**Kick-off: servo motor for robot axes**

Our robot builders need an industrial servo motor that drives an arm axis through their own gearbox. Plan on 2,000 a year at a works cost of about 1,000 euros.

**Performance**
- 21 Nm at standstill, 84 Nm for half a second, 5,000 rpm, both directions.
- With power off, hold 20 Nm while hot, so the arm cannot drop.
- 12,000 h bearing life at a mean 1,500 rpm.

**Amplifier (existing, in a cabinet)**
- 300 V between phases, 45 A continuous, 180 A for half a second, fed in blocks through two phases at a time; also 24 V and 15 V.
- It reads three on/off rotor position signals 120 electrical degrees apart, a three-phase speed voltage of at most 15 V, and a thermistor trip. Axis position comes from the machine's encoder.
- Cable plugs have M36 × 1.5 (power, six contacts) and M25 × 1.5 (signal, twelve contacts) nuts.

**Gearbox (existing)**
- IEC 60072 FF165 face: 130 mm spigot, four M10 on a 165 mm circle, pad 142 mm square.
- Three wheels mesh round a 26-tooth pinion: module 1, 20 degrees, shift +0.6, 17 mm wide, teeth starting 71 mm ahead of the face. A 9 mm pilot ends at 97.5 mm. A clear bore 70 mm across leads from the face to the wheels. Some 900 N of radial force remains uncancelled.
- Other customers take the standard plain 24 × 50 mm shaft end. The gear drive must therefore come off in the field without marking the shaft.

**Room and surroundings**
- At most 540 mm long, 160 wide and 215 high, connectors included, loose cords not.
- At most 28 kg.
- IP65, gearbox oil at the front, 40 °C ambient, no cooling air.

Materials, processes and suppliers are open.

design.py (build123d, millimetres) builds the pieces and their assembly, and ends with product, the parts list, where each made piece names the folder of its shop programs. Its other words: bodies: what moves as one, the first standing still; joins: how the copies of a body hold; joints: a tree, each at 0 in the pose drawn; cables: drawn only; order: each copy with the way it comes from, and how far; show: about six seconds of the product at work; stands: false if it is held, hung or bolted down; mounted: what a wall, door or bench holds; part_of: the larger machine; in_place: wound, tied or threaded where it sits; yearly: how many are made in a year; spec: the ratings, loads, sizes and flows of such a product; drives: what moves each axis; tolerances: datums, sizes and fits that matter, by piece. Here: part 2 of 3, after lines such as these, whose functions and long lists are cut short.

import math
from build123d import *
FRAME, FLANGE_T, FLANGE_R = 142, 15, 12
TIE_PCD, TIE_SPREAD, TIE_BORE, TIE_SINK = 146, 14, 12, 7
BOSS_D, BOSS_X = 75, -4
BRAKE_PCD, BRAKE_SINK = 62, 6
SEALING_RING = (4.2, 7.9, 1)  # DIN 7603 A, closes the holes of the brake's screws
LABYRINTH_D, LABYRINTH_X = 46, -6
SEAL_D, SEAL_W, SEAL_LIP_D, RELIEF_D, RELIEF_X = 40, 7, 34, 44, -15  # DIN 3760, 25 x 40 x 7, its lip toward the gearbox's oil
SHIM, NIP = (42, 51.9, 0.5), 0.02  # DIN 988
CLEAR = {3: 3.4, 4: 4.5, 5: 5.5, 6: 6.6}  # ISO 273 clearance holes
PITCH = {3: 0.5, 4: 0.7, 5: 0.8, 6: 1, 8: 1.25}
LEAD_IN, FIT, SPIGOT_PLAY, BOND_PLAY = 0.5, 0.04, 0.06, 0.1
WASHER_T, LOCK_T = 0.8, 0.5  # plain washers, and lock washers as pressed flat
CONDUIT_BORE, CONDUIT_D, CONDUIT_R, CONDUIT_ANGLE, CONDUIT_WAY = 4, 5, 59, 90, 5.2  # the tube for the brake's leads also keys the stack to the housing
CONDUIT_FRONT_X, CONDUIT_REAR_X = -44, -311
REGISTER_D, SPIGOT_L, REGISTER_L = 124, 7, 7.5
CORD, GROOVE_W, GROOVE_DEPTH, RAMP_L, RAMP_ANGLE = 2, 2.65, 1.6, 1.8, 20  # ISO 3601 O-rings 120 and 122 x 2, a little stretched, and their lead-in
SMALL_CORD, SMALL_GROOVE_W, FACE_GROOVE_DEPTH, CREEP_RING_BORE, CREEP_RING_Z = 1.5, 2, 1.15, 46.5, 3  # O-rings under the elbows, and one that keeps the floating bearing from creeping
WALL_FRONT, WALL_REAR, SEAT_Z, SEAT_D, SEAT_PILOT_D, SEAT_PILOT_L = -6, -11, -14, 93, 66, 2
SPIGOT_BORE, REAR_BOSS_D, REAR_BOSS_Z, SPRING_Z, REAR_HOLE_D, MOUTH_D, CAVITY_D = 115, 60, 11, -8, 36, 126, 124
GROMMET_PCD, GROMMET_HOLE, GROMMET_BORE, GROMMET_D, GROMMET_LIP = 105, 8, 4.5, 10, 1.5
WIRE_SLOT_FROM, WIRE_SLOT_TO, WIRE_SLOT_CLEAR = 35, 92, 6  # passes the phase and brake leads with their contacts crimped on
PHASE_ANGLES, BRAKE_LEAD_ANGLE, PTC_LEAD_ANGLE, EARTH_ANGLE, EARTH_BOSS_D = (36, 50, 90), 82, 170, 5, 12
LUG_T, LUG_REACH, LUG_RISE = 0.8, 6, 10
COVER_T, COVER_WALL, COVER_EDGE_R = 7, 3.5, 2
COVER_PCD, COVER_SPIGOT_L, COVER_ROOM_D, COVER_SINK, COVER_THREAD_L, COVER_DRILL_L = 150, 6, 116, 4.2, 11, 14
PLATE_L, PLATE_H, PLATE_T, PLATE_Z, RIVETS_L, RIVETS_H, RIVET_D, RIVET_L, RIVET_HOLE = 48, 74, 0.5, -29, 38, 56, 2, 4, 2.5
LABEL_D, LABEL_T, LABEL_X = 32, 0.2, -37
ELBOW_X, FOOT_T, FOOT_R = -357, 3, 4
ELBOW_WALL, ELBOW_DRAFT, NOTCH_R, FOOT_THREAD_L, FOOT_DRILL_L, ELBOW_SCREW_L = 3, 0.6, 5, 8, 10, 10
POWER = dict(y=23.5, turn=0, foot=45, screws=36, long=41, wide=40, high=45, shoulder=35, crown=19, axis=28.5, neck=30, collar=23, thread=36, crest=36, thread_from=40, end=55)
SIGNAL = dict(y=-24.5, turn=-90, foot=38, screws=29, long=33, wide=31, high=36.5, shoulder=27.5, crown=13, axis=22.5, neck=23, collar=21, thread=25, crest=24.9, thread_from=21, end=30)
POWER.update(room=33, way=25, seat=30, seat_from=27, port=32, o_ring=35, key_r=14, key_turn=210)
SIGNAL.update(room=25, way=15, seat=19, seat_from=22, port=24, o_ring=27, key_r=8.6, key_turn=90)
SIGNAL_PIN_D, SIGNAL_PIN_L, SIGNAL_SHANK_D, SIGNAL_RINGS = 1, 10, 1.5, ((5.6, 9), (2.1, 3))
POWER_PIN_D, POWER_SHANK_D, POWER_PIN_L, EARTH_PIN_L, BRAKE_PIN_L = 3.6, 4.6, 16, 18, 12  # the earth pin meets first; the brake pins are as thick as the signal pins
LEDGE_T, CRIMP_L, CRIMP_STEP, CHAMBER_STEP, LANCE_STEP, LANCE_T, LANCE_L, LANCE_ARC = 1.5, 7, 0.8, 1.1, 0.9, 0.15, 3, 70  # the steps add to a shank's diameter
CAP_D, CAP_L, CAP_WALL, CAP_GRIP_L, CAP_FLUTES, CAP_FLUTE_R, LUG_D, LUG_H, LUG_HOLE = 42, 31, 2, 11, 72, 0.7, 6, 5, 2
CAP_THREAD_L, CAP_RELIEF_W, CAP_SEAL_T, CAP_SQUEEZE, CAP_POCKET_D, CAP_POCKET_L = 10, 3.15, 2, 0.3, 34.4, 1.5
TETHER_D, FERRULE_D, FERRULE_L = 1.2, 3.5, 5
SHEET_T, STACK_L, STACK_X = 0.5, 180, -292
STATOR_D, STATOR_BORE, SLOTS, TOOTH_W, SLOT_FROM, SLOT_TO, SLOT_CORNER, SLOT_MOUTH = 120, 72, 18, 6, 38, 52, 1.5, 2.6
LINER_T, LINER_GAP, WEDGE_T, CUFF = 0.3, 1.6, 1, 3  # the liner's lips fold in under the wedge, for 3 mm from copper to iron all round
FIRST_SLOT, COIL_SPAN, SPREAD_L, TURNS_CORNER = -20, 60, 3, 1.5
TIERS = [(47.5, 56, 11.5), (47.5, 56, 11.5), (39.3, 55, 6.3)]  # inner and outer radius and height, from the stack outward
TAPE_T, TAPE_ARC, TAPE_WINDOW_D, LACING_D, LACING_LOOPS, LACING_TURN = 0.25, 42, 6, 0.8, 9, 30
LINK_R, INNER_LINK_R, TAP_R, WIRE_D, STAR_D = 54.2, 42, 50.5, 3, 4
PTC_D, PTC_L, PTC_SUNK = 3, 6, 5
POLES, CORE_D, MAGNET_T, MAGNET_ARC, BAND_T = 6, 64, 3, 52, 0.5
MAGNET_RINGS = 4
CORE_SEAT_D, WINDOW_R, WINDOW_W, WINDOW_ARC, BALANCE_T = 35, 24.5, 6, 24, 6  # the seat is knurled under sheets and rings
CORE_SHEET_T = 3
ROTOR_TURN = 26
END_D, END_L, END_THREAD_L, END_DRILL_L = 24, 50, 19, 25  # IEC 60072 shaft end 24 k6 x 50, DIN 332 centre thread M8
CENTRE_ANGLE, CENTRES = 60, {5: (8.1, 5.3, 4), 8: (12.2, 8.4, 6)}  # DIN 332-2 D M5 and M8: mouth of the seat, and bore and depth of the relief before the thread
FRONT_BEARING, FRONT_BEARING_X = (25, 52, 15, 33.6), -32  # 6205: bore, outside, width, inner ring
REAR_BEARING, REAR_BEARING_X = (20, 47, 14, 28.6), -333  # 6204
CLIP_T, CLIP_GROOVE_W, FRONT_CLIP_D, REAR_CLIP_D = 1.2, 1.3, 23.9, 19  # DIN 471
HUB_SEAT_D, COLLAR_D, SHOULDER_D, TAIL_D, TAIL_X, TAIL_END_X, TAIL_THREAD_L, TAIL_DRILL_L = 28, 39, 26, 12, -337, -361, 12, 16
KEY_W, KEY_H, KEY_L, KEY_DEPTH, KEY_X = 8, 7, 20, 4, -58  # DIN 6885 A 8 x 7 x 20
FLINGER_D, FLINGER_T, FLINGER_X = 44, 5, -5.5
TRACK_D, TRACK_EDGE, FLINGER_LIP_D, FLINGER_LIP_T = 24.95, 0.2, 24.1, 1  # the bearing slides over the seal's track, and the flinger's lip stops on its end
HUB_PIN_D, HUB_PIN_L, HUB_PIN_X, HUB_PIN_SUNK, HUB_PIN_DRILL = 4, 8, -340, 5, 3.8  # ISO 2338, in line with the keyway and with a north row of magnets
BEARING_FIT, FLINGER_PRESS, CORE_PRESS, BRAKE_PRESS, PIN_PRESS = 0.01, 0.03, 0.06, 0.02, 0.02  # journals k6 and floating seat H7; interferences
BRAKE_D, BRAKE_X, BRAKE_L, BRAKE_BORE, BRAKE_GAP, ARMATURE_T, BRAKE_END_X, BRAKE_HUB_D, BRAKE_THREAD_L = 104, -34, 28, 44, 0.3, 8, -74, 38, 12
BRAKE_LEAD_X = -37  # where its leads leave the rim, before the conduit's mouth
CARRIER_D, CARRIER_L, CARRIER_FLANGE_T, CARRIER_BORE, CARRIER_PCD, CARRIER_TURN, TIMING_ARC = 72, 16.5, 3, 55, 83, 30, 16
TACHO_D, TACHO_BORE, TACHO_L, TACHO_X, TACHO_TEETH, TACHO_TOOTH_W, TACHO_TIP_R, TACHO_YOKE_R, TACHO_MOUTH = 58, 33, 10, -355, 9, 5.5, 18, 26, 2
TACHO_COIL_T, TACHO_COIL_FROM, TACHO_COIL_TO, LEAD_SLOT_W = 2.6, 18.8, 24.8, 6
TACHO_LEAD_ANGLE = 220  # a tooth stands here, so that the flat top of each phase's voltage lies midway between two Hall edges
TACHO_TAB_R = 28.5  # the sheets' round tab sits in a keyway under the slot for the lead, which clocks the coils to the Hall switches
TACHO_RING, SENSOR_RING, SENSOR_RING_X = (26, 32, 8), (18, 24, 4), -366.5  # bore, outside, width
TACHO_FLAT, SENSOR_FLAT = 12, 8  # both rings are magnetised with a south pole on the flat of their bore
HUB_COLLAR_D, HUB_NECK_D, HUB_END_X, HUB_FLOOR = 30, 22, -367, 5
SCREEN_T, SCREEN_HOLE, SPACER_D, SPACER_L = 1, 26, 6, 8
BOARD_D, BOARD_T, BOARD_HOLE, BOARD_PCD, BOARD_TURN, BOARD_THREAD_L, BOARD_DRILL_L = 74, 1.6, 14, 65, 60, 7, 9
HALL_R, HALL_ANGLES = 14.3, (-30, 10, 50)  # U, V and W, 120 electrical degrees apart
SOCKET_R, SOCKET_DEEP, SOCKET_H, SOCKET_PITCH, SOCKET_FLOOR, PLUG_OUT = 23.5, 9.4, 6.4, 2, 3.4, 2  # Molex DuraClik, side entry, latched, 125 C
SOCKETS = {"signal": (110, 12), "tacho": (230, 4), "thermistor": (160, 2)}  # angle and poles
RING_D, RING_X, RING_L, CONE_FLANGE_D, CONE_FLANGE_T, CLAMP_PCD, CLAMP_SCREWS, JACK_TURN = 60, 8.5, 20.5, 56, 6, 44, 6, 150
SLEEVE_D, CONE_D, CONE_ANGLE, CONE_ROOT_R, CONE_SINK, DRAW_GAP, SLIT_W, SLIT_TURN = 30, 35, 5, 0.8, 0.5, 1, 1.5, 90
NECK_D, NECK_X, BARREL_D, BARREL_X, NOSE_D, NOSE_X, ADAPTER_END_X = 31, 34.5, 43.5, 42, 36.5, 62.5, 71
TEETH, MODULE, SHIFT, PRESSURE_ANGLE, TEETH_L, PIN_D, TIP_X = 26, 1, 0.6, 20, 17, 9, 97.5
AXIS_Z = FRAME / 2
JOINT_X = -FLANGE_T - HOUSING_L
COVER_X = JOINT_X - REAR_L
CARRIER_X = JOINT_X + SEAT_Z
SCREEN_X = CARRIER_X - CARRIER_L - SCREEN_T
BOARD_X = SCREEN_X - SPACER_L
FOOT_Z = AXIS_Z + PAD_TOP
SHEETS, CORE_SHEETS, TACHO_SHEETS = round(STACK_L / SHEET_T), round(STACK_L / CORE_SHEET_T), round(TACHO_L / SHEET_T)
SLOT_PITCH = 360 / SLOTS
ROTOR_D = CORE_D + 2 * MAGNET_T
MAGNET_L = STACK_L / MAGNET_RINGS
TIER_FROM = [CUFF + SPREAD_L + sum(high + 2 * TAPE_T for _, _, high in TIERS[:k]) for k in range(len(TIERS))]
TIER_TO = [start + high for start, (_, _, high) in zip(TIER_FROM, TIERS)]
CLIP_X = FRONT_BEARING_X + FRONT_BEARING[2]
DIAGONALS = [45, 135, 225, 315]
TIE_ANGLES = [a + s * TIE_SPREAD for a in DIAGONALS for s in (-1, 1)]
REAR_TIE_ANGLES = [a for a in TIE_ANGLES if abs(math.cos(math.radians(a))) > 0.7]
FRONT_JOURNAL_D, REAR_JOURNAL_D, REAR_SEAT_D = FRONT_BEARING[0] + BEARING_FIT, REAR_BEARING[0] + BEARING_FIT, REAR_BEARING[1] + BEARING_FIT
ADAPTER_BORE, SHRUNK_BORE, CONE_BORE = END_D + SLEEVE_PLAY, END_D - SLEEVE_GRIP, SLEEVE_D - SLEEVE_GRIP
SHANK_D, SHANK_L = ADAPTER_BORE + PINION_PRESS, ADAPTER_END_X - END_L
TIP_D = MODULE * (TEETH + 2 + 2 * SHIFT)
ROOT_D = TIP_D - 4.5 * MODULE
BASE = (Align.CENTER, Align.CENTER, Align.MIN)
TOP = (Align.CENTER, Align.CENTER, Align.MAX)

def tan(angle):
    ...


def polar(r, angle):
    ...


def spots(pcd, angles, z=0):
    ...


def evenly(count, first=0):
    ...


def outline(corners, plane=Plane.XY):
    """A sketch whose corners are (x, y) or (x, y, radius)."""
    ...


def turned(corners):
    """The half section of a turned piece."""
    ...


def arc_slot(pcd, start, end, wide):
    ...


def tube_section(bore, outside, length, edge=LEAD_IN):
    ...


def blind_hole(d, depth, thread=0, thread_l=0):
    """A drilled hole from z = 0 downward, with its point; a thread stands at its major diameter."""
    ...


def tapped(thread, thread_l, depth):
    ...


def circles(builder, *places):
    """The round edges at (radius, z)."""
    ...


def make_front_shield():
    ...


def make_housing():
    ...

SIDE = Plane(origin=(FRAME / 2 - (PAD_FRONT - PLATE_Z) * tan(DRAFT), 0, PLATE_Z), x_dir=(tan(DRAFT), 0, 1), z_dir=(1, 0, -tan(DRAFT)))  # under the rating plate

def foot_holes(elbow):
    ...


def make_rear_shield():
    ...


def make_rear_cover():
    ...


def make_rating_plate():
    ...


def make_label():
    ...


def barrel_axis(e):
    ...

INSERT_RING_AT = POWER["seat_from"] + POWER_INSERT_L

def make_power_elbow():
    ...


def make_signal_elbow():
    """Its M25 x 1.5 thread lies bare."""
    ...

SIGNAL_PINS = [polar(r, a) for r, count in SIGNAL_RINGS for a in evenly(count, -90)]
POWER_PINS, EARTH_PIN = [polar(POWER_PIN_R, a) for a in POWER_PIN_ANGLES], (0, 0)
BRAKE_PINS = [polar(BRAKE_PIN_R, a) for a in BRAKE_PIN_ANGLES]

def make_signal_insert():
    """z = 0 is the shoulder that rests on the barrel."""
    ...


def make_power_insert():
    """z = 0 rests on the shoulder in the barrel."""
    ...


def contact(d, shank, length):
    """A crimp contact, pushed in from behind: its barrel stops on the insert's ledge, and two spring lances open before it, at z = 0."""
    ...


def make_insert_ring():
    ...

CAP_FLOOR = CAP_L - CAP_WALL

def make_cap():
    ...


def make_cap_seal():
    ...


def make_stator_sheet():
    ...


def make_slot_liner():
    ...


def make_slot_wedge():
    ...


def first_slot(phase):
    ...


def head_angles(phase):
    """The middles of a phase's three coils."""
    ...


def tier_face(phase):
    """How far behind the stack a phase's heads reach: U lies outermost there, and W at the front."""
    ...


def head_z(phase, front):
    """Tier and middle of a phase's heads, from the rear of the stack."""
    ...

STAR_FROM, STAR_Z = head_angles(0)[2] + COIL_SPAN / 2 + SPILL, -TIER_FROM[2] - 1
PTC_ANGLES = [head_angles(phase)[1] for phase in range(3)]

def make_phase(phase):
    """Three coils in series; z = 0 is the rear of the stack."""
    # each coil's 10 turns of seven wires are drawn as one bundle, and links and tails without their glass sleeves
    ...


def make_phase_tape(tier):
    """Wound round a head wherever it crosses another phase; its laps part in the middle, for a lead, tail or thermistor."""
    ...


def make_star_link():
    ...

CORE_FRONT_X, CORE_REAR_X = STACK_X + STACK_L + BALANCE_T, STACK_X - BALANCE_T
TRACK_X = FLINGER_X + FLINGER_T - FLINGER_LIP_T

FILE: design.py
SHAFT_FRONT = [(0, END_L), (END_D / 2, END_L, 1), (END_D / 2, TRACK_X), (TRACK_D / 2, TRACK_X, TRACK_EDGE), (TRACK_D / 2, CLIP_X + CLIP_GROOVE_W), (FRONT_JOURNAL_D / 2, CLIP_X),
               (FRONT_JOURNAL_D / 2, FRONT_BEARING_X - 1), (HUB_SEAT_D / 2, FRONT_BEARING_X - 1, LEAD_IN),
               (HUB_SEAT_D / 2, BRAKE_END_X), (COLLAR_D / 2, BRAKE_END_X, LEAD_IN), (COLLAR_D / 2, CORE_FRONT_X)]
SHAFT_REAR = [(CORE_SEAT_D / 2, CORE_FRONT_X), (CORE_SEAT_D / 2, CORE_REAR_X - 1, 1), (SHOULDER_D / 2, CORE_REAR_X - 1), (SHOULDER_D / 2, REAR_BEARING_X + REAR_BEARING[2]),
              (REAR_JOURNAL_D / 2, REAR_BEARING_X + REAR_BEARING[2]), (REAR_JOURNAL_D / 2, TAIL_X, LEAD_IN), ((TAIL_D - FIT) / 2, TAIL_X), ((TAIL_D - FIT) / 2, TAIL_END_X, LEAD_IN), (0, TAIL_END_X)]


def centre_hole(thread, thread_l, depth):
    """A seat for the centres of lathe, grinder and assembly jig, a relief, and the thread."""
    mouth, relief, relief_l = CENTRES[thread]
    with BuildPart() as hole:
        revolve(turned([(0, 0), (mouth / 2, 0), (0, -mouth / 2 / tan(CENTRE_ANGLE / 2))]), Axis.Z)
        add(blind_hole(relief, relief_l))
        add(tapped(thread, thread_l, depth))
    return hole.part


def make_shaft():
    front_centre, rear_centre = centre_hole(8, END_THREAD_L, END_DRILL_L), centre_hole(5, TAIL_THREAD_L, TAIL_DRILL_L)
    with BuildPart() as shaft:
        revolve(turned(SHAFT_FRONT + SHAFT_REAR), Axis.Z)
        for root, z in ((FRONT_CLIP_D, CLIP_X), (REAR_CLIP_D, REAR_BEARING_X - CLIP_GROOVE_W)):
            revolve(turned([(root / 2, z), (root, z), (root, z + CLIP_GROOVE_W), (root / 2, z + CLIP_GROOVE_W)]), Axis.Z, mode=Mode.SUBTRACT)
        with Locations((0, 0, END_L)):
            add(front_centre, mode=Mode.SUBTRACT)
        with Locations(Location((0, 0, TAIL_END_X), (180, 0, 0))):
            add(rear_centre, mode=Mode.SUBTRACT)
        with BuildSketch(Plane.YZ.offset(HUB_SEAT_D / 2 - KEY_DEPTH)):
            with Locations((0, KEY_X)):
                SlotOverall(KEY_L, KEY_W, rotation=90)
        extrude(amount=KEY_H, mode=Mode.SUBTRACT)
        with Locations(Location((TAIL_D / 2, 0, HUB_PIN_X), (0, 90, 0))):
            add(blind_hole(HUB_PIN_DRILL, HUB_PIN_SUNK + LEAD_IN, HUB_PIN_D - PIN_PRESS, HUB_PIN_SUNK), mode=Mode.SUBTRACT)
    return shaft.part


def make_rotor_sheet():
    with BuildPart() as sheet:
        with BuildSketch():
            Circle(CORE_D / 2)
            Circle((CORE_SEAT_D - CORE_PRESS) / 2, mode=Mode.SUBTRACT)
            with PolarLocations(WINDOW_R, POLES):
                SlotCenterToCenter(2 * WINDOW_R * tan(WINDOW_ARC / 2), WINDOW_W, rotation=90, mode=Mode.SUBTRACT)
        extrude(amount=CORE_SHEET_T)
    return sheet.part


def make_magnet():
    with BuildPart() as magnet:
        revolve(Rot(0, 0, -MAGNET_ARC / 2) * turned(tube_section(CORE_D, ROTOR_D, MAGNET_L, 0)), Axis.Z, MAGNET_ARC)
    return magnet.part


def ring(corners):
    with BuildPart() as piece:
        revolve(turned(corners), Axis.Z)
    return piece.part


BALANCE_RING = tube_section(CORE_SEAT_D - CORE_PRESS, ROTOR_D - 1, BALANCE_T)
FLINGER_BORE = TRACK_D - FLINGER_PRESS
FLINGER = [(FLINGER_BORE / 2, 0, 0.3), (FLINGER_D / 2, 0, 0.3), (FLINGER_D / 2, FLINGER_T, 0.3), (FLINGER_LIP_D / 2, FLINGER_T), (FLINGER_LIP_D / 2, FLINGER_T - FLINGER_LIP_T),
           (FLINGER_BORE / 2, FLINGER_T - FLINGER_LIP_T)]


def make_balance_ring():
    return ring(BALANCE_RING)


def make_flinger():
    return ring(FLINGER)


# Brake

def make_brake_magnet():
    """z = 0 is the face that is screwed to the shield."""
    nose, pilot = FRONT_BEARING_X - SHIM[2] + NIP - BRAKE_X, (FRONT_BEARING[1] - FIT) / 2
    with BuildPart() as magnet:
        revolve(turned([(BRAKE_BORE / 2, nose), (pilot, nose, LEAD_IN), (pilot, 0), (BRAKE_D / 2, 0, 1), (BRAKE_D / 2, -BRAKE_L), (BRAKE_D / 2 - 6, -BRAKE_L), (BRAKE_D / 2 - 6, 2 - BRAKE_L),
                        (BRAKE_D / 2 - 11, 2 - BRAKE_L), (BRAKE_D / 2 - 11, -BRAKE_L), (BRAKE_BORE / 2, -BRAKE_L)]), Axis.Z)
        with PolarLocations(BRAKE_PCD / 2, 4):
            Cylinder(4 / 2, BRAKE_THREAD_L, align=TOP, mode=Mode.SUBTRACT)
    return magnet.part


def make_brake_armature():
    face, end, nose, bore = -BRAKE_L - BRAKE_GAP, BRAKE_END_X - BRAKE_X, FRONT_BEARING_X - BRAKE_X, (HUB_SEAT_D - BRAKE_PRESS) / 2
    with BuildPart() as armature:
        revolve(turned([(bore, nose), (FRONT_BEARING[3] / 2 - 0.5, nose), (BRAKE_HUB_D / 2, nose - 3), (BRAKE_HUB_D / 2, face), (BRAKE_D / 2, face), (BRAKE_D / 2, face - ARMATURE_T),
                        (BRAKE_BORE / 2, face - ARMATURE_T), (BRAKE_BORE / 2, end, 1), (bore, end, LEAD_IN)]), Axis.Z)
        with Locations((0, 0, end)):
            Box(HUB_SEAT_D / 2 - KEY_DEPTH + KEY_H + 0.3, KEY_W + FIT, nose - end - 4, align=(Align.MIN, Align.CENTER, Align.MIN), mode=Mode.SUBTRACT)
    return armature.part


def make_key():
    with BuildPart() as key:
        with BuildSketch():
            SlotOverall(KEY_L, KEY_W)
        extrude(amount=KEY_H)
    return key.part


# Feedback

TACHO_SEAT_Z = TACHO_X + TACHO_L - CARRIER_X
CARRIER = [(CARRIER_BORE / 2, SEAT_PILOT_L - 0.3), ((SEAT_PILOT_D - FIT) / 2, SEAT_PILOT_L - 0.3, LEAD_IN), ((SEAT_PILOT_D - FIT) / 2, 0), (SEAT_D / 2, 0, LEAD_IN), (SEAT_D / 2, -CARRIER_FLANGE_T),
           (CARRIER_D / 2, -CARRIER_FLANGE_T), (CARRIER_D / 2, -CARRIER_L, 0.3), ((TACHO_D + BOND_PLAY) / 2, -CARRIER_L, LEAD_IN), ((TACHO_D + BOND_PLAY) / 2, TACHO_SEAT_Z), (CARRIER_BORE / 2, TACHO_SEAT_Z)]
LEAD_SLOT_DEPTH = CARRIER_L + TACHO_SEAT_Z - TACHO_L


def make_tacho_carrier():
    """Turning it in its slots trims the timing; z = 0 rests on the rear shield."""
    with BuildPart() as carrier:
        revolve(turned(CARRIER), Axis.Z)
        for angle in evenly(3, CARRIER_TURN):
            extrude(arc_slot(CARRIER_PCD, angle - TIMING_ARC / 2, angle + TIMING_ARC / 2, CLEAR[4]), CARRIER_FLANGE_T, (0, 0, -1), mode=Mode.SUBTRACT)
        with Locations(*[Location(p, (180, 0, 0)) for p in spots(BOARD_PCD, evenly(3, BOARD_TURN), -CARRIER_L)]):
            add(tapped(3, BOARD_THREAD_L, BOARD_DRILL_L), mode=Mode.SUBTRACT)
        with Locations((0, 0, -CARRIER_L)), PolarLocations(BOARD_PCD / 2, 1, TACHO_LEAD_ANGLE):
            Box(CARRIER_D - CARRIER_BORE, LEAD_SLOT_W, LEAD_SLOT_DEPTH, align=BASE, mode=Mode.SUBTRACT)
        with BuildSketch(Plane.XY.offset(TACHO_SEAT_Z)):
            SlotCenterPoint(polar(TACHO_TAB_R - LEAD_SLOT_W, TACHO_LEAD_ANGLE), polar(TACHO_TAB_R, TACHO_LEAD_ANGLE), LEAD_SLOT_W)
        extrude(amount=-CARRIER_L - TACHO_SEAT_Z, mode=Mode.SUBTRACT)
    return carrier.part


def tacho_slot():
    """One slot, about +x; its flanks belong to two parallel-sided teeth."""
    half = 180 / TACHO_TEETH

    def flank(r, side):
        return (*polar(r, side * (half - math.degrees(math.asin(TACHO_TOOTH_W / 2 / r)))), 0.5)

    lower = [(TACHO_BORE / 2 - 1, -TACHO_MOUTH / 2), (TACHO_TIP_R - 0.3, -TACHO_MOUTH / 2), flank(TACHO_TIP_R, -1), flank(TACHO_YOKE_R, -1)]
    return lower + [(TACHO_YOKE_R + 0.3, 0)] + [(x, -y, *r) for x, y, *r in reversed(lower)]


def tacho_blank():
    with BuildSketch() as blank:
        Circle(TACHO_D / 2)
        with Locations((TACHO_TAB_R, 0)):
            Circle((LEAD_SLOT_W - BOND_PLAY) / 2)
    return blank.sketch


def make_tacho_sheet():
    blank, slot = tacho_blank(), outline(tacho_slot())
    with BuildPart() as sheet:
        with BuildSketch():
            add(blank)
            Circle(TACHO_BORE / 2, mode=Mode.SUBTRACT)
            with PolarLocations(0, TACHO_TEETH, 180 / TACHO_TEETH):
                add(slot, mode=Mode.SUBTRACT)
        extrude(amount=SHEET_T)
    return sheet.part


WRAP_W, WRAP_L = TACHO_TOOTH_W + 2 * LINER_T, TACHO_L + 2 * LINER_T


def make_tooth_wrap():
    """Tape round a tooth of the tachogenerator, turned up into cheeks within the slots."""
    with BuildPart() as wrap:
        with BuildSketch(Plane.YZ.offset(TACHO_COIL_FROM)):
            RectangleRounded(WRAP_W, WRAP_L, LINER_T)
        extrude(amount=TACHO_COIL_TO - TACHO_COIL_FROM)
        with Locations((TACHO_COIL_FROM - LINER_T, 0), (TACHO_COIL_TO, 0)):
            Box(LINER_T, WRAP_W + 2 * TACHO_COIL_T, WRAP_L, align=(Align.MIN, Align.CENTER, Align.CENTER))
        Box(TACHO_D, TACHO_TOOTH_W, TACHO_L, mode=Mode.SUBTRACT)
    return wrap.part


def make_tacho_coil():
    # its 44 turns are drawn as one bundle
    with BuildPart() as coil:
        with BuildSketch(Plane.YZ.offset(TACHO_COIL_FROM)):
            RectangleRounded(WRAP_W + 2 * TACHO_COIL_T, WRAP_L + 2 * TACHO_COIL_T, TACHO_COIL_T + LINER_T)
            RectangleRounded(WRAP_W, WRAP_L, LINER_T, mode=Mode.SUBTRACT)
        extrude(amount=TACHO_COIL_TO - TACHO_COIL_FROM)
    return coil.part


TACHO_RING_X = TACHO_X + (TACHO_L - TACHO_RING[2]) / 2
HUB_L = TAIL_X - HUB_END_X
SENSOR_SEAT_TO, TACHO_SEAT_TO, HUB_SLOT_Z = SENSOR_RING_X + SENSOR_RING[2] - HUB_END_X, TACHO_RING_X + TACHO_RING[2] - HUB_END_X, HUB_PIN_X - LEAD_IN - HUB_END_X
HUB_FLATS = [(SENSOR_FLAT, SENSOR_SEAT_TO), (TACHO_FLAT, TACHO_SEAT_TO)]
FEEDBACK_HUB = [(CLEAR[5] / 2, 0), ((SENSOR_RING[0] - BOND_PLAY) / 2, 0, 0.3), ((SENSOR_RING[0] - BOND_PLAY) / 2, SENSOR_SEAT_TO), (HUB_NECK_D / 2, SENSOR_SEAT_TO),
                (HUB_NECK_D / 2, TACHO_X - HUB_END_X), ((TACHO_RING[0] - BOND_PLAY) / 2, TACHO_X - HUB_END_X, LEAD_IN), ((TACHO_RING[0] - BOND_PLAY) / 2, TACHO_SEAT_TO),
                (HUB_COLLAR_D / 2 - 0.5, TACHO_SEAT_TO), (HUB_COLLAR_D / 2 - 0.5, HUB_L, LEAD_IN), (TAIL_D / 2, HUB_L, LEAD_IN), (TAIL_D / 2, HUB_FLOOR), (CLEAR[5] / 2, HUB_FLOOR)]


def make_feedback_hub():
    """A slot takes the shaft's pin, and a flat in line with it clocks each ring magnet."""
    with BuildPart() as hub:
        revolve(turned(FEEDBACK_HUB), Axis.Z)
        for flat, length in HUB_FLATS:
            with Locations((flat, 0)):
                Box(HUB_COLLAR_D, HUB_COLLAR_D, length, align=(Align.MIN, Align.CENTER, Align.MIN), mode=Mode.SUBTRACT)
        with BuildSketch(Plane.YZ):
            with Locations((0, HUB_L)):
                SlotCenterToCenter(2 * (HUB_L - HUB_SLOT_Z), HUB_PIN_D + FIT, rotation=90)
        extrude(amount=HUB_COLLAR_D, mode=Mode.SUBTRACT)
    return hub.part


def make_ring_magnet(sizes, flat):
    bore, outside, length = sizes
    with BuildPart() as magnet:
        with BuildSketch():
            Circle(outside / 2)
            with BuildSketch(mode=Mode.SUBTRACT):
                Circle(bore / 2)
                with Locations((flat + BOND_PLAY / 2, 0)):
                    Rectangle(bore, bore, align=(Align.MIN, Align.CENTER), mode=Mode.SUBTRACT)
        extrude(amount=length)
    return magnet.part


def three_hole_disc(d, hole, thickness, first):
    with BuildPart() as disc:
        with BuildSketch():
            Circle(d / 2)
            Circle(hole / 2, mode=Mode.SUBTRACT)
            with PolarLocations(BOARD_PCD / 2, 3, first):
                Circle(3.2 / 2, mode=Mode.SUBTRACT)
        extrude(amount=thickness)
    return disc.part


def make_magnetic_screen():
    return three_hole_disc(CARRIER_D, SCREEN_HOLE, SCREEN_T, BOARD_TURN)


def make_feedback_board():
    """Its top faces the rear cover, so that it is turned over about y."""
    return three_hole_disc(BOARD_D, BOARD_HOLE, BOARD_T, 180 - BOARD_TURN)


def make_hall_switch():
    with BuildPart() as switch:
        with Locations((0, 0, 2.5)):
            Box(1.5, 4, 3, align=BASE)
        with GridLocations(0, 1.27, 1, 3):
            Box(0.4, 0.45, 2.5, align=BASE)
    return switch.part


def make_socket(poles):
    """Its mouth faces +x."""
    wide = (poles + 2) * SOCKET_PITCH
    with BuildPart() as socket:
        Box(SOCKET_DEEP, wide, SOCKET_H, align=(Align.MIN, Align.CENTER, Align.MIN))
        add(make_plug(poles), mode=Mode.SUBTRACT)
    return socket.part


def make_plug(poles):
    """The rib on top keys it and carries its latch."""
    wide, long = (poles + 1) * SOCKET_PITCH, SOCKET_DEEP - SOCKET_FLOOR + PLUG_OUT
    with BuildPart() as plug:
        with Locations((SOCKET_FLOOR, 0, SOCKET_H / 2)):
            Box(long, wide, SOCKET_H - 1.6, align=(Align.MIN, Align.CENTER, Align.CENTER))
        with Locations((SOCKET_FLOOR, 0, SOCKET_H)):
            Box(long, SOCKET_PITCH, 1, align=(Align.MIN, Align.CENTER, Align.MAX))
    return plug.part


# Shrink disc, adapter and pinion; z = 0 is the rear face of ring and adapter

CONE_L = RING_L - CONE_SINK - CONE_FLANGE_T
CONE_TIP_D = CONE_D - 2 * CONE_L * tan(CONE_ANGLE)
CLAMP_RING = [(CONE_TIP_D / 2, 0), (RING_D / 2, 0, LEAD_IN), (RING_D / 2, RING_L, LEAD_IN), (CONE_FLANGE_D / 2 + 0.3, RING_L), (CONE_FLANGE_D / 2 + 0.3, CONE_L - DRAW_GAP),
              (CONE_D / 2 - DRAW_GAP * tan(CONE_ANGLE), CONE_L - DRAW_GAP, LEAD_IN)]
CLAMP_CONE = [(CONE_BORE / 2, DRAW_GAP, 0.3), (CONE_TIP_D / 2 + DRAW_GAP * tan(CONE_ANGLE), DRAW_GAP, 0.3), (CONE_D / 2, CONE_L), (CONE_FLANGE_D / 2, CONE_L), (CONE_FLANGE_D / 2, CONE_L + CONE_FLANGE_T, 0.3),
              (CONE_BORE / 2, CONE_L + CONE_FLANGE_T, LEAD_IN)]
ADAPTER_L = ADAPTER_END_X - RING_X
ADAPTER = [(SHRUNK_BORE / 2, 0, LEAD_IN), (SLEEVE_D / 2, 0, LEAD_IN), (SLEEVE_D / 2, NECK_X - RING_X), (NECK_D / 2, NECK_X - RING_X), (NECK_D / 2, BARREL_X - RING_X), (BARREL_D / 2, BARREL_X - RING_X, 1),
           (BARREL_D / 2, NOSE_X - RING_X, 1.5), (NOSE_D / 2, NOSE_X - RING_X), (NOSE_D / 2, ADAPTER_L, 1), (ADAPTER_BORE / 2, ADAPTER_L, LEAD_IN), (ADAPTER_BORE / 2, NECK_X - RING_X), (SHRUNK_BORE / 2, RING_L)]
PINION = [(0, -SHANK_L), (SHANK_D / 2, -SHANK_L, LEAD_IN), (SHANK_D / 2, 0), (TIP_D / 2, 0), (TIP_D / 2, TEETH_L, 0.8), (PIN_D / 2, TEETH_L, 1.5),
          (PIN_D / 2, TIP_X - ADAPTER_END_X, LEAD_IN), (0, TIP_X - ADAPTER_END_X)]


def make_clamp_ring():
    with BuildPart() as clamp:
        revolve(turned(CLAMP_RING), Axis.Z)
        with PolarLocations(CLAMP_PCD / 2, CLAMP_SCREWS):
            Hole(6 / 2)
    return clamp.part


def make_clamp_cone():
    with BuildPart() as cone:
        revolve(turned(CLAMP_CONE), Axis.Z)
        fillet(circles(cone, (CONE_D / 2, CONE_L)), CONE_ROOT_R)
        with PolarLocations(CLAMP_PCD / 2, CLAMP_SCREWS):
            Hole(CLEAR[6] / 2)
        with PolarLocations(CLAMP_PCD / 2, 2, JACK_TURN):  # M6, to push the rings apart
            Hole(6 / 2)
        with PolarLocations(0, 1, SLIT_TURN):
            Box(RING_D, SLIT_W, RING_L, align=(Align.MIN, Align.CENTER, Align.MIN), mode=Mode.SUBTRACT)
    return cone.part


def make_adapter():
    """As the shrink disc holds it; slack, its bore is straight."""
    return ring(ADAPTER)


def tooth_gap():
    """The gap between two involute teeth, about +x."""
    pitch_r, pressure = MODULE * TEETH / 2, math.radians(PRESSURE_ANGLE)
    base_r, half_tooth = pitch_r * math.cos(pressure), (math.pi / 2 + 2 * SHIFT * math.tan(pressure)) / TEETH

    def flank(r):
        roll = math.acos(min(base_r / r, 1))
        return polar(r, math.degrees(math.pi / TEETH - half_tooth - (math.tan(pressure) - pressure) + math.tan(roll) - roll))

    foot = ROOT_D / 2 + 0.35 * MODULE
    upper = [flank(foot + (TIP_D / 2 + 0.2 - foot) * k / 4) for k in range(5)]
    lower = [(x, -y) for x, y in upper]
    with BuildSketch() as gap:
        with BuildLine():
            Spline(*upper)
            Line(upper[-1], lower[-1])
            Spline(*lower)
            ThreePointArc(lower[0], (ROOT_D / 2, 0), upper[0])
        make_face()
    return gap.sketch


def make_pinion():
    gap = tooth_gap()
    with BuildPart() as pinion:
        revolve(turned(PINION), Axis.Z)
        with BuildSketch():
            with PolarLocations(0, TEETH, 180 / TEETH):
                add(gap)
        extrude(amount=TEETH_L, dir=(0, 0, 1), mode=Mode.SUBTRACT)
    return pinion.part

# Standard parts

def make_screw(kind, d, length):
    head, high, key = {"cap": {3: (5.5, 3, 2.5), 4: (7, 4, 3), 5: (8.5, 5, 4), 6: (10, 6, 5)}, "pan": {3: (5.6, 2.4, 0), 4: (8, 3.1, 0)}, "hexagon": {6: (10, 4, 0)}}[kind][d]
    with BuildPart() as screw:
        revolve(turned([(0, -length), (d / 2, -length, 0.1 * d), (d / 2, 0), (0, 0)]), Axis.Z)
        if kind == "hexagon":
            with BuildPart():
                with BuildSketch():
                    RegularPolygon(head / 2, 6, major_radius=False, rotation=30)
                extrude(amount=high)
                revolve(turned([(0, 0), (head / 2, 0), (0.6 * head, 0.2 * high), (0.6 * head, 0.8 * high), (head / 2, high), (0, high)]), Axis.Z, mode=Mode.INTERSECT)
        elif kind == "cap":
            revolve(turned([(0, 0), (head / 2, 0), (head / 2, high, 0.08 * d), (0, high)]), Axis.Z)
            with BuildSketch(Plane.XY.offset(high)):
                RegularPolygon(key / 2, 6, major_radius=False)
            extrude(amount=-0.55 * high, mode=Mode.SUBTRACT)
        else:
            revolve(outline([(0, 0), (head / 2, 0), (head / 2, high, 0.55 * high), (0, high)], Plane.XZ), Axis.Z)
            with Locations((0, 0, high)), PolarLocations(0, 2, 0, 180):
                Box(d, 0.22 * d, 0.5 * high, align=TOP, mode=Mode.SUBTRACT)
    return screw.part


def make_elbow_screw():
    """With its captive washer, whose teeth bite through the paint and earth the elbow."""
    with BuildPart() as screw:
        with Locations((0, 0, LOCK_T)):
            add(make_screw("pan", 4, ELBOW_SCREW_L))
        revolve(turned([(0, 0), (3.9, 0), (3.9, LOCK_T), (0, LOCK_T)]), Axis.Z)
    return screw.part


def plain_ring(bore, outside, length):
    return ring(tube_section(bore, outside, length, 0))


def raceway(r, wide):
    return [(r, wide / 2 - 3), (r - 0.8, wide / 2 - 2.2), (r - 0.8, wide / 2 + 2.2), (r, wide / 2 + 3)]


def make_inner_ring(bearing):
    bore, _, wide, outside = bearing
    return ring([(bore / 2, 0, 0.6), (outside / 2, 0), *raceway(outside / 2, wide), (outside / 2, wide), (bore / 2, wide, 0.6)])


def make_outer_ring(bearing):
    """With its balls and seals, which stand back from its faces."""
    _, outside, wide, inner = bearing
    race, seal = outside / 2 - 4, inner / 2 + 0.03
    return ring([(seal, 0.3), (race, 0.3), (race, 0), (outside / 2, 0, 0.6), (outside / 2, wide, 0.6), (race, wide), (race, wide - 0.3), (seal, wide - 0.3), *raceway(seal, wide)[::-1]])


def make_circlip(groove):
    with BuildPart() as clip:
        with BuildSketch():
            with Locations((-0.5, 0)):
                Circle(groove / 2 + 2.4)
            with Locations((groove / 2 + 2, 0)):
                RectangleRounded(4.4, 9, 1.5)
                with GridLocations(0, 5, 1, 2):
                    Circle(1, mode=Mode.SUBTRACT)
            Circle(groove / 2, mode=Mode.SUBTRACT)
            Rectangle(groove, 1, align=(Align.MIN, Align.CENTER), mode=Mode.SUBTRACT)
        extrude(amount=CLIP_T)
    return clip.part


def make_o_ring(bore, cord=CORD):
    with BuildPart() as o_ring:
        Torus((bore + cord) / 2, cord / 2)
    return o_ring.part


def make_shaft_seal():
    shaft, outside = FRONT_BEARING[0] / 2, SEAL_D / 2
    return ring([(outside, 0), (outside, SEAL_W, LEAD_IN), (shaft + 1, SEAL_W), (shaft + 1, 3.5), (shaft - 0.3, 2), (shaft + 0.5, 1), (shaft + 2.5, 1), (shaft + 2.5, SEAL_W - 1.8), (outside - 2, SEAL_W - 1.8), (outside - 2, 0)])


def make_grommet():
    wall, groove, lip = WALL_FRONT - WALL_REAR, GROMMET_HOLE / 2, GROMMET_D / 2
    return ring([(GROMMET_BORE / 2, -GROMMET_LIP), (lip, -GROMMET_LIP, 0.8), (lip, 0), (groove, 0), (groove, wall), (lip, wall), (lip, wall + GROMMET_LIP, 0.8), (GROMMET_BORE / 2, wall + GROMMET_LIP)])


def make_edge_grommet():
    """A channel strip round the slot for the leads."""
    wall, span = WALL_FRONT - WALL_REAR, (GROMMET_PCD, WIRE_SLOT_FROM, WIRE_SLOT_TO)
    with BuildPart() as grommet:
        extrude(arc_slot(*span, GROMMET_HOLE), wall, (0, 0, 1))
        for z in (-GROMMET_LIP, wall):
            extrude(Pos(0, 0, z) * arc_slot(*span, GROMMET_D), GROMMET_LIP, (0, 0, 1))
        extrude(arc_slot(*span, WIRE_SLOT_CLEAR), 2 * wall, both=True, mode=Mode.SUBTRACT)
    return grommet.part


def make_drive_rivet():
    with BuildPart() as rivet:
        revolve(outline([(0, -RIVET_L), (RIVET_D / 2, -RIVET_L), (RIVET_D / 2, 0), (1.8, 0), (1.8, 1.3, 1.2), (0, 1.3)], Plane.XZ), Axis.Z)
    return rivet.part


def make_thermistor():
    with BuildPart() as bead:
        Cylinder(PTC_D / 2, PTC_L, align=BASE)
        fillet(bead.edges().sort_by(Axis.Z)[-1], 1)
    return bead.part


def make_earth_lug():
    """A ring terminal whose barrel is bent upright."""
    with BuildPart() as lug:
        with BuildSketch():
            Circle(4)
            Rectangle(LUG_REACH + 1, 4, align=(Align.MIN, Align.CENTER))
            Circle(4.3 / 2, mode=Mode.SUBTRACT)
        extrude(amount=LUG_T)
        with Locations((LUG_REACH + 1, 0, 0)):
            Cylinder(2.4, LUG_RISE, align=BASE)
    return lug.part


# Placing

def on_axis(x, turn=0, r=0, back=False):
    """A place on the shaft's axis, or r off it; back turns the piece's z to the rear."""
    return Location(Plane(origin=(x, 0, AXIS_Z), x_dir=(0, 1, 0), z_dir=(1, 0, 0))) * Rot(0, 0, turn) * Pos(r, 0, 0) * Rot(180 if back else 0, 0, 0)


def on_rotor(x, turn=0, r=0, back=False):
    return on_axis(x, ROTOR_TURN + turn, r, back)


def on_pad(e, z=0):
    return Pos(ELBOW_X, e["y"], FOOT_Z + z) * Rot(0, 0, e["turn"])


def in_barrel(e, along, across=(0, 0)):
    return on_pad(e) * Location(barrel_axis(e)) * Pos(*across, along)


def on_board(name):
    return on_axis(BOARD_X - BOARD_T, SOCKETS[name][0], SOCKET_R, back=True)


PTC_PLACES = [(STACK_X - tier_face(phase) + PTC_SUNK, angle) for phase, angle in enumerate(PTC_ANGLES)]
HEADS = [(phase, *head_z(phase, front), angle) for phase in range(3) for front in (False, True) for angle in head_angles(phase)]
EARTH_PLACE = on_axis(CARRIER_X, EARTH_ANGLE, GROMMET_PCD / 2, back=True)
CAP_SEAL_AT = POWER["end"] - CAP_SQUEEZE
CAP_AT = CAP_SEAL_AT + CAP_SEAL_T - CAP_FLOOR
CAP_EYE = in_barrel(POWER, CAP_AT + CAP_L + LUG_HOLE).position

if __name__ == "__main__":
    stator_sheet, rotor_sheet, tacho_sheet, tacho_coil = make_stator_sheet(), make_rotor_sheet(), make_tacho_sheet(), make_tacho_coil()
    liner, wedge, magnet, balance_ring, thermistor = make_slot_liner(), make_slot_wedge(), make_magnet(), make_balance_ring(), make_thermistor()
    rivet, hall, spacer, washer = make_drive_rivet(), make_hall_switch(), plain_ring(3.2, SPACER_D, SPACER_L), plain_ring(4.3, 9, WASHER_T)
    lock_washer, sealing_ring = plain_ring(4.3, 9, LOCK_T), plain_ring(*SEALING_RING)
    o_ring, shim = make_o_ring(REGISTER_D - 2 * GROOVE_DEPTH), plain_ring(*SHIM)
    tape, outer_tape, tooth_wrap = make_phase_tape(0), make_phase_tape(2), make_tooth_wrap()
    power_pin, brake_pin, signal_pin = contact(POWER_PIN_D, POWER_SHANK_D, POWER_PIN_L), contact(SIGNAL_PIN_D, SIGNAL_SHANK_D, BRAKE_PIN_L), contact(SIGNAL_PIN_D, SIGNAL_SHANK_D, SIGNAL_PIN_L)
    front_screw, rear_screw, brake_screw, short_screw = make_screw("cap", 6, 20), make_screw("cap", 6, 60), make_screw("cap", 4, 35), make_screw("cap", 4, 12)
    pan_screw, board_screw, clamp_screw = make_elbow_screw(), make_screw("cap", 3, 16), make_screw("hexagon", 6, 18)
    plate = on_axis(JOINT_X) * Location(SIDE)
    assembly = Compound(children=[
        on_axis(JOINT_X) * make_housing(),  # Housing-1
        on_axis(0) * make_front_shield(),  # Front shield-1
        on_axis(JOINT_X) * make_rear_shield(),  # Rear shield-1
        on_axis(COVER_X) * make_rear_cover(),  # Rear cover-1
        *[on_axis(-TIE_SINK, a, TIE_PCD / 2) * front_screw for a in TIE_ANGLES],  # Front screw
        *[on_axis(COVER_X + TIE_SINK, a, TIE_PCD / 2, True) * rear_screw for a in REAR_TIE_ANGLES],  # Rear screw
        *[on_axis(COVER_X - COVER_T + COVER_SINK, a, COVER_PCD / 2, True) * short_screw for a in DIAGONALS],  # Cover screw
        *[on_axis(x) * o_ring for x in (-FLANGE_T - SPIGOT_L / 2, JOINT_X + SPIGOT_L / 2)],  # Shield O-ring
        on_axis(COVER_X + COVER_SPIGOT_L / 2) * make_o_ring(MOUTH_D - 2 * GROOVE_DEPTH),  # Cover O-ring-1
        on_axis(LABYRINTH_X, back=True) * make_shaft_seal(),  # Shaft seal-1
        plate * make_rating_plate(),  # Rating plate-1
        *[plate * place * Pos(0, 0, PLATE_T) * rivet for place in GridLocations(RIVETS_L, RIVETS_H, 2, 2)],  # Drive rivet
        Pos(LABEL_X, 0, FRAME) * make_label(),  # Label-1
        *[on_axis(STACK_X + k * SHEET_T) * stator_sheet for k in range(SHEETS)],  # Stator sheet
        *[on_axis(STACK_X - CUFF, a) * liner for a in evenly(SLOTS)],  # Slot liner
        *[on_axis(STACK_X - CUFF, a) * wedge for a in evenly(SLOTS)],  # Slot wedge
        on_axis(STACK_X) * make_phase(0),  # Winding U-1
        on_axis(STACK_X) * make_phase(1),  # Winding V-1
        on_axis(STACK_X) * make_phase(2),  # Winding W-1
        *[on_axis(STACK_X + z, a) * tape for _, tier, z, a in HEADS if tier < 2],  # Phase tape
        *[on_axis(STACK_X + z, a) * outer_tape for _, tier, z, a in HEADS if tier == 2],  # Outer phase tape
        on_axis(STACK_X + STAR_Z) * make_star_link(),  # Star link-1
        on_axis(CONDUIT_REAR_X, CONDUIT_ANGLE, CONDUIT_R) * plain_ring(CONDUIT_BORE, CONDUIT_D, CONDUIT_FRONT_X - CONDUIT_REAR_X),  # Brake conduit-1
        *[on_axis(x, a, TAP_R, True) * thermistor for x, a in PTC_PLACES],  # Thermistor
        on_rotor(0) * make_shaft(),  # Shaft-1
        *[on_rotor(STACK_X + k * CORE_SHEET_T) * rotor_sheet for k in range(CORE_SHEETS)],  # Rotor sheet
        *[on_rotor(x) * balance_ring for x in (STACK_X + STACK_L, CORE_REAR_X)],  # Balance ring
        *[on_rotor(STACK_X + k * MAGNET_L, a + (k + 0.5 - MAGNET_RINGS / 2) * SLOT_PITCH / MAGNET_RINGS) * magnet for k in range(MAGNET_RINGS) for a in evenly(POLES)],  # Magnet
        on_rotor(STACK_X) * plain_ring(ROTOR_D, ROTOR_D + 2 * BAND_T, STACK_L),  # Rotor band-1
        on_rotor(KEY_X, 0, HUB_SEAT_D / 2 - KEY_DEPTH) * Rot(0, 90, 0) * make_key(),  # Key-1
        on_axis(BRAKE_X) * make_brake_magnet(),  # Brake magnet-1
        on_rotor(BRAKE_X) * make_brake_armature(),  # Brake armature-1
        *[on_axis(BOSS_X - BRAKE_SINK, a, BRAKE_PCD / 2) * sealing_ring for a in evenly(4)],  # Sealing ring
        *[on_axis(BOSS_X - BRAKE_SINK + SEALING_RING[2], a, BRAKE_PCD / 2) * brake_screw for a in evenly(4)],  # Brake screw
        *[on_axis(x) * shim for x in (FRONT_BEARING_X - SHIM[2], CLIP_X)],  # Shim
        on_rotor(FRONT_BEARING_X) * make_inner_ring(FRONT_BEARING),  # Front bearing inner-1
        on_axis(FRONT_BEARING_X) * make_outer_ring(FRONT_BEARING),  # Front bearing outer-1
        on_rotor(REAR_BEARING_X) * make_inner_ring(REAR_BEARING),  # Rear bearing inner-1
        on_axis(REAR_BEARING_X) * make_outer_ring(REAR_BEARING),  # Rear bearing outer-1
        on_rotor(CLIP_X) * make_circlip(FRONT_CLIP_D),  # Front circlip-1
        on_rotor(REAR_BEARING_X - CLIP_T) * make_circlip(REAR_CLIP_D),  # Rear circlip-1
        on_axis(JOINT_X + SPRING_Z) * plain_ring(REAR_BEARING[1] - 7, REAR_BEARING[1] - 0.5, REAR_BEARING_X - JOINT_X - SPRING_Z),  # Wave spring-1
        on_axis(JOINT_X + CREEP_RING_Z) * make_o_ring(CREEP_RING_BORE, SMALL_CORD),  # Bearing O-ring-1
        on_rotor(FLINGER_X) * make_flinger(),  # Flinger-1
        on_rotor(HUB_PIN_X, 0, TAIL_D / 2 - HUB_PIN_SUNK) * Rot(0, 90, 0) * ring([(0, 0), (HUB_PIN_D / 2, 0, 0.4), (HUB_PIN_D / 2, HUB_PIN_L, 0.4), (0, HUB_PIN_L)]),  # Hub pin-1
        on_rotor(HUB_END_X) * make_feedback_hub(),  # Feedback hub-1
        on_rotor(HUB_END_X, back=True) * plain_ring(5.3, 10, LOCK_T),  # Hub washer-1
        on_rotor(HUB_END_X - LOCK_T, back=True) * make_screw("cap", 5, 16),  # Hub screw-1
        on_rotor(TACHO_RING_X) * make_ring_magnet(TACHO_RING, TACHO_FLAT),  # Tacho magnet-1
        on_rotor(SENSOR_RING_X) * make_ring_magnet(SENSOR_RING, SENSOR_FLAT),  # Sensor magnet-1
        on_axis(CARRIER_X) * make_tacho_carrier(),  # Tacho carrier-1
        *[on_axis(CARRIER_X - CARRIER_FLANGE_T, a, CARRIER_PCD / 2, True) * washer for a in evenly(3, CARRIER_TURN)],  # Timing washer
        *[on_axis(CARRIER_X - CARRIER_FLANGE_T - WASHER_T, a, CARRIER_PCD / 2, True) * lock_washer for a in evenly(3, CARRIER_TURN)],  # Spring washer
        *[on_axis(CARRIER_X - CARRIER_FLANGE_T - WASHER_T - LOCK_T, a, CARRIER_PCD / 2, True) * short_screw for a in evenly(3, CARRIER_TURN)],  # Timing screw
        *[on_axis(TACHO_X + k * SHEET_T, TACHO_LEAD_ANGLE) * tacho_sheet for k in range(TACHO_SHEETS)],  # Tacho sheet
        *[on_axis(TACHO_X + TACHO_L / 2, a) * tooth_wrap for a in evenly(TACHO_TEETH, TACHO_LEAD_ANGLE)],  # Tooth wrap
        *[on_axis(TACHO_X + TACHO_L / 2, a) * tacho_coil for a in evenly(TACHO_TEETH, TACHO_LEAD_ANGLE)],  # Tacho coil
        on_axis(SCREEN_X) * make_magnetic_screen(),  # Magnetic screen-1
        *[on_axis(BOARD_X, a, BOARD_PCD / 2) * spacer for a in evenly(3, BOARD_TURN)],  # Spacer
        on_axis(BOARD_X, 180, back=True) * make_feedback_board(),  # Feedback board-1
        *[on_axis(BOARD_X - BOARD_T, a, BOARD_PCD / 2, True) * board_screw for a in evenly(3, BOARD_TURN)],  # Board screw
        *[on_axis(BOARD_X, a, HALL_R) * hall for a in HALL_ANGLES],  # Hall switch
        on_board("signal") * make_socket(SOCKETS["signal"][1]),  # Signal socket-1
        on_board("signal") * make_plug(SOCKETS["signal"][1]),  # Signal plug-1
        on_board("tacho") * make_socket(SOCKETS["tacho"][1]),  # Sensor socket-1
        on_board("tacho") * make_plug(SOCKETS["tacho"][1]),  # Sensor plug-1
        on_board("thermistor") * make_socket(SOCKETS["thermistor"][1]),  # Thermistor socket-1
        on_board("thermistor") * make_plug(SOCKETS["thermistor"][1]),  # Thermistor plug-1
        on_axis(JOINT_X + WALL_REAR, PTC_LEAD_ANGLE, GROMMET_PCD / 2) * make_grommet(),  # Grommet-1
        on_axis(JOINT_X + WALL_REAR) * make_edge_grommet(),  # Edge grommet-1
        EARTH_PLACE * Rot(0, 0, -90) * make_earth_lug(),  # Earth lug-1
        EARTH_PLACE * Pos(0, 0, LUG_T) * lock_washer,  # Earth washer-1
        EARTH_PLACE * Pos(0, 0, LUG_T + LOCK_T) * make_screw("cap", 4, 8),  # Earth screw-1
        on_pad(POWER, -FACE_GROOVE_DEPTH / 2) * make_o_ring(POWER["o_ring"], SMALL_CORD),  # Power O-ring-1
        on_pad(SIGNAL, -FACE_GROOVE_DEPTH / 2) * make_o_ring(SIGNAL["o_ring"], SMALL_CORD),  # Signal O-ring-1
        on_pad(POWER) * make_power_elbow(),  # Power elbow-1
        on_pad(SIGNAL) * make_signal_elbow(),  # Signal elbow-1
        *[on_pad(e, FOOT_T) * Pos(*p) * pan_screw for e in (POWER, SIGNAL) for p in foot_holes(e)],  # Elbow screw
        in_barrel(POWER, POWER["seat_from"]) * make_power_insert(),  # Power insert-1
        in_barrel(SIGNAL, SIGNAL["end"]) * make_signal_insert(),  # Signal insert-1
        *[in_barrel(POWER, POWER["seat_from"], p) * power_pin for p in POWER_PINS],  # Power pin
        in_barrel(POWER, POWER["seat_from"], EARTH_PIN) * contact(POWER_PIN_D, POWER_SHANK_D, EARTH_PIN_L),  # Earth pin-1
        *[in_barrel(POWER, POWER["seat_from"], p) * brake_pin for p in BRAKE_PINS],  # Brake pin
        *[in_barrel(SIGNAL, SIGNAL["end"], p) * signal_pin for p in SIGNAL_PINS],  # Signal pin
        in_barrel(POWER, INSERT_RING_AT) * make_insert_ring(),  # Insert ring-1
        in_barrel(POWER, CAP_SEAL_AT) * make_cap_seal(),  # Cap seal-1
        in_barrel(POWER, CAP_AT) * make_cap(),  # Cap-1
        Pos(CAP_EYE) * Rot(90, 0, 0) * Pos(0, 0, LUG_D / 2) * ring(tube_section(TETHER_D, FERRULE_D, FERRULE_L, 0.3)),  # Cord ferrule-1
        on_rotor(RING_X) * make_adapter(),  # Adapter-1
        on_rotor(ADAPTER_END_X) * make_pinion(),  # Pinion-1
        on_rotor(RING_X) * make_clamp_ring(),  # Clamp ring-1
        on_rotor(RING_X) * make_clamp_cone(),  # Clamp cone-1
        *[on_rotor(RING_X + CONE_L + CONE_FLANGE_T, a, CLAMP_PCD / 2) * clamp_screw for a in evenly(CLAMP_SCREWS)],  # Clamp screw
    ])


def copies(name, count):
    return [f"{name}-{k + 1}" for k in range(count)]


def thread(male, d, start, end, pitch=None):
    return {"male": male, "d": d, "pitch": pitch or PITCH[d], "from": list(start), "to": list(end)}


def holes(d, places, along, depth):
    return [thread(False, d, p, Vector(p) + Vector(along) * depth) for p in places]


def made(folder, material, finish, **more):
    return {"folder": folder, "material": material, "finish": finish, **more}


def bought(name, material, finish, grams, **more):
    return {"bought": name, "material": material, "finish": finish, "grams": grams, **more}


def limits(d, z, size):
    """The band of a piece's diameter d at its z."""
    return {"at": [0, -d / 2, z], "size": size}


def at(x, angle, r):
    return on_axis(x, angle, r).position


def wire(d, finish, corners, radius):
    """A lead that runs straight from corner to corner, and is bent to radius at each."""
    corners = [Vector(c) for c in corners]
    ways = [(b - a).normalized() for a, b in zip(corners, corners[1:])]
    through = [(corners[0], ways[0])]
    for corner, before, after in zip(corners[1:], ways, ways[1:]):
        reach = radius * tan(before.get_angle(after) / 2)
        through += [(corner - before * reach, before), (corner + after * reach, after)]
    through.append((corners[-1], ways[-1]))
    kept = [p for p, q in zip(through, through[1:]) if (p[0] - q[0]).length > 0.5] + through[-1:]
    return {"d": d, "finish": finish, "through": [["stator", list(p), list(way)] for p, way in kept]}


def cord(points):
    """A cap's tether, in a free curve through its points."""
    points = [Vector(p) for p in points]
    return {"d": TETHER_D, "finish": "dark grey plastic",
            "through": [["stator", list(p), list((points[min(k + 1, len(points) - 1)] - points[max(k - 1, 0)]).normalized())] for k, p in enumerate(points)]}


def crimp(e, seat, pin):
    return in_barrel(e, seat - LEDGE_T - CRIMP_L, pin).position


def to_power_pin(pin, x):
    """The last corners of a lead that rises at x into the power elbow."""
    end = crimp(POWER, POWER["seat_from"], pin)
    return [(x, end.Y, end.Z), end]


def plug_wire(name, pole, out=0):
    return (on_board(name) * Pos(SOCKET_DEEP + PLUG_OUT + out, (pole - (SOCKETS[name][1] - 1) / 2) * SOCKET_PITCH, SOCKET_H / 2)).position


GROMMET_R, PHASE_D, PHASE_BEND, BRAKE_WIRE_D, PTC_WIRE_D = GROMMET_PCD / 2, 3.4, 11, 1.4, 0.6
TACHO_WIRE_D, TACHO_BEND, TACHO_LINK_R, TACHO_LEAD_R, TACHO_TIER = 0.4, 1.2, 27, 28.3, 0.7


def round_the_axis(x, start, end, r):
    steps = math.ceil(abs(end - start) / 15)
    return [at(x, start + (end - start) * k / steps, r) for k in range(steps + 1)]


def phase_lead(phase, turn_up, rise, under):
    """It turns up, and then rises into the elbow, so far behind the elbow's middle."""
    start, end = at(STACK_X - tier_face(phase), PHASE_ANGLES[phase], GROMMET_R), crimp(POWER, POWER["seat_from"], POWER_PINS[phase])
    return [start, (ELBOW_X - turn_up, start.Y, start.Z), (ELBOW_X - rise, end.Y, FRAME - under), *to_power_pin(POWER_PINS[phase], ELBOW_X - rise)]


def brake_lead(pin, side):
    """From the brake's rim straight into the conduit; it is drawn taut from behind as the rotor goes in."""
    way, hole, end = CONDUIT_ANGLE + 0.75 * side, BRAKE_LEAD_ANGLE + side, crimp(POWER, POWER["seat_from"], pin)
    return [at(BRAKE_LEAD_X, way, BRAKE_D / 2), at(BRAKE_LEAD_X, way, CONDUIT_R), at(CONDUIT_REAR_X - 2, way, CONDUIT_R), at(CONDUIT_REAR_X - 7, way, CONDUIT_R - 3), at(JOINT_X + 5 - side / 2, way, CONDUIT_R - 3),
            at(JOINT_X - 2 - side / 2, hole, GROMMET_R), at(CARRIER_X - 5, hole, GROMMET_R), (ELBOW_X + 6, end.Y, FRAME - 7), *to_power_pin(pin, ELBOW_X + 6)]


def signal_lead(pole, pin):
    end = crimp(SIGNAL, SIGNAL["end"], pin)
    rise = SIGNAL["y"] + 3 + pin[1] / 2
    return [plug_wire("signal", pole), plug_wire("signal", pole, 6), (end.X, rise, FRAME - 10), (end.X, rise, end.Z), end]


def thermistor_end(phase, side):
    x, angle = PTC_PLACES[phase]
    return x - PTC_L, angle + side / 2, TAP_R


def thermistor_link(phase):
    start, end = thermistor_end(phase, 1), thermistor_end(phase + 1, -1)
    return [at(*start), *round_the_axis(JOINT_X - 2.5, start[1], end[1], TAP_R), at(*end)]


def thermistor_lead(phase, side, pole):
    start, hole, x, out = thermistor_end(phase, side), PTC_LEAD_ANGLE + side, JOINT_X - 3.3, plug_wire("thermistor", pole, 6)
    turn = at(out.X, hole, GROMMET_R)
    return [at(*start), at(x, *start[1:]), *round_the_axis(x, start[1], hole, GROMMET_R)[1:], turn, out, plug_wire("thermistor", pole)]


def lacing(angle, front):
    """A loop round the two heads that cross at this angle."""
    low, high = sorted(head_z(phase, front)[0] for phase in range(3) if (angle - first_slot(phase)) % (2 * COIL_SPAN) < COIL_SPAN)
    off = TAPE_T + LACING_D / 2
    near, far, outer = TIER_FROM[low] - off, TIER_TO[high] + off, TIERS[low][1] + off
    loop = [(outer, (near + far) / 2), (outer, far), (TIERS[high][0] - off, far), (TIERS[high][0] - off, TIER_FROM[high] - off), (TIERS[low][0] - off, near), (outer, near), (outer, (near + far) / 2 - 1)]
    return [at(STACK_X + (STACK_L + z if front else -z), angle, r) for r, z in loop]


def coil_end(coil, side, tier):
    """x and angle at which a wire leaves a tachogenerator coil: side -1 is its start, 1 its finish."""
    return TACHO_X - TACHO_TIER * (tier + 1), TACHO_LEAD_ANGLE + 360 * coil / TACHO_TEETH + 4 * side


def tacho_link(coil, other, side, tier):
    """From one coil's finish to a side of the other."""
    (x, start), (_, end) = coil_end(coil, 1, tier), coil_end(other, side, tier)
    return [at(x, start, TACHO_COIL_TO), *round_the_axis(x, start, end, TACHO_LINK_R), at(x, end, TACHO_COIL_TO)]


def tacho_lead(coil, side, tier, pole):
    (x, start), plug, out = coil_end(coil, side, tier), plug_wire("tacho", pole), plug_wire("tacho", pole, 8)
    slot = TACHO_LEAD_ANGLE + 2 * (1.5 - pole)
    return [at(x, start, TACHO_COIL_TO), *round_the_axis(x, start, slot, TACHO_LEAD_R), at(x, slot, CARRIER_D / 2 + TACHO_BEND), (x, out.Y, out.Z), out, plug]


def earth_lead():
    start = (EARTH_PLACE * Pos(0, -LUG_REACH - 1, LUG_RISE)).position
    return [start, (ELBOW_X - PHASE_BEND, start.Y, start.Z), (ELBOW_X, POWER["y"], AXIS_Z + 46), *to_power_pin(EARTH_PIN, ELBOW_X)]


STATOR_SHEETS, ROTOR_SHEETS, TACHO_STACK = copies("Stator sheet", SHEETS), copies("Rotor sheet", CORE_SHEETS), copies("Tacho sheet", TACHO_SHEETS)
MAGNETS, LINERS, WEDGES, TACHO_COILS = copies("Magnet", POLES * MAGNET_RINGS), copies("Slot liner", SLOTS), copies("Slot wedge", SLOTS), copies("Tacho coil", TACHO_TEETH)
WINDINGS = ["Winding U-1", "Winding V-1", "Winding W-1"]
SLOT_PHASE = [WINDINGS[2 * (k + 1) % 3] for k in range(SLOTS)]
TAPES = [(tape, WINDINGS[phase]) for name, outer in (("Phase tape", False), ("Outer phase tape", True))
         for tape, phase in zip(copies(name, len(HEADS)), [phase for phase, tier, _, _ in HEADS if (tier == 2) == outer])]
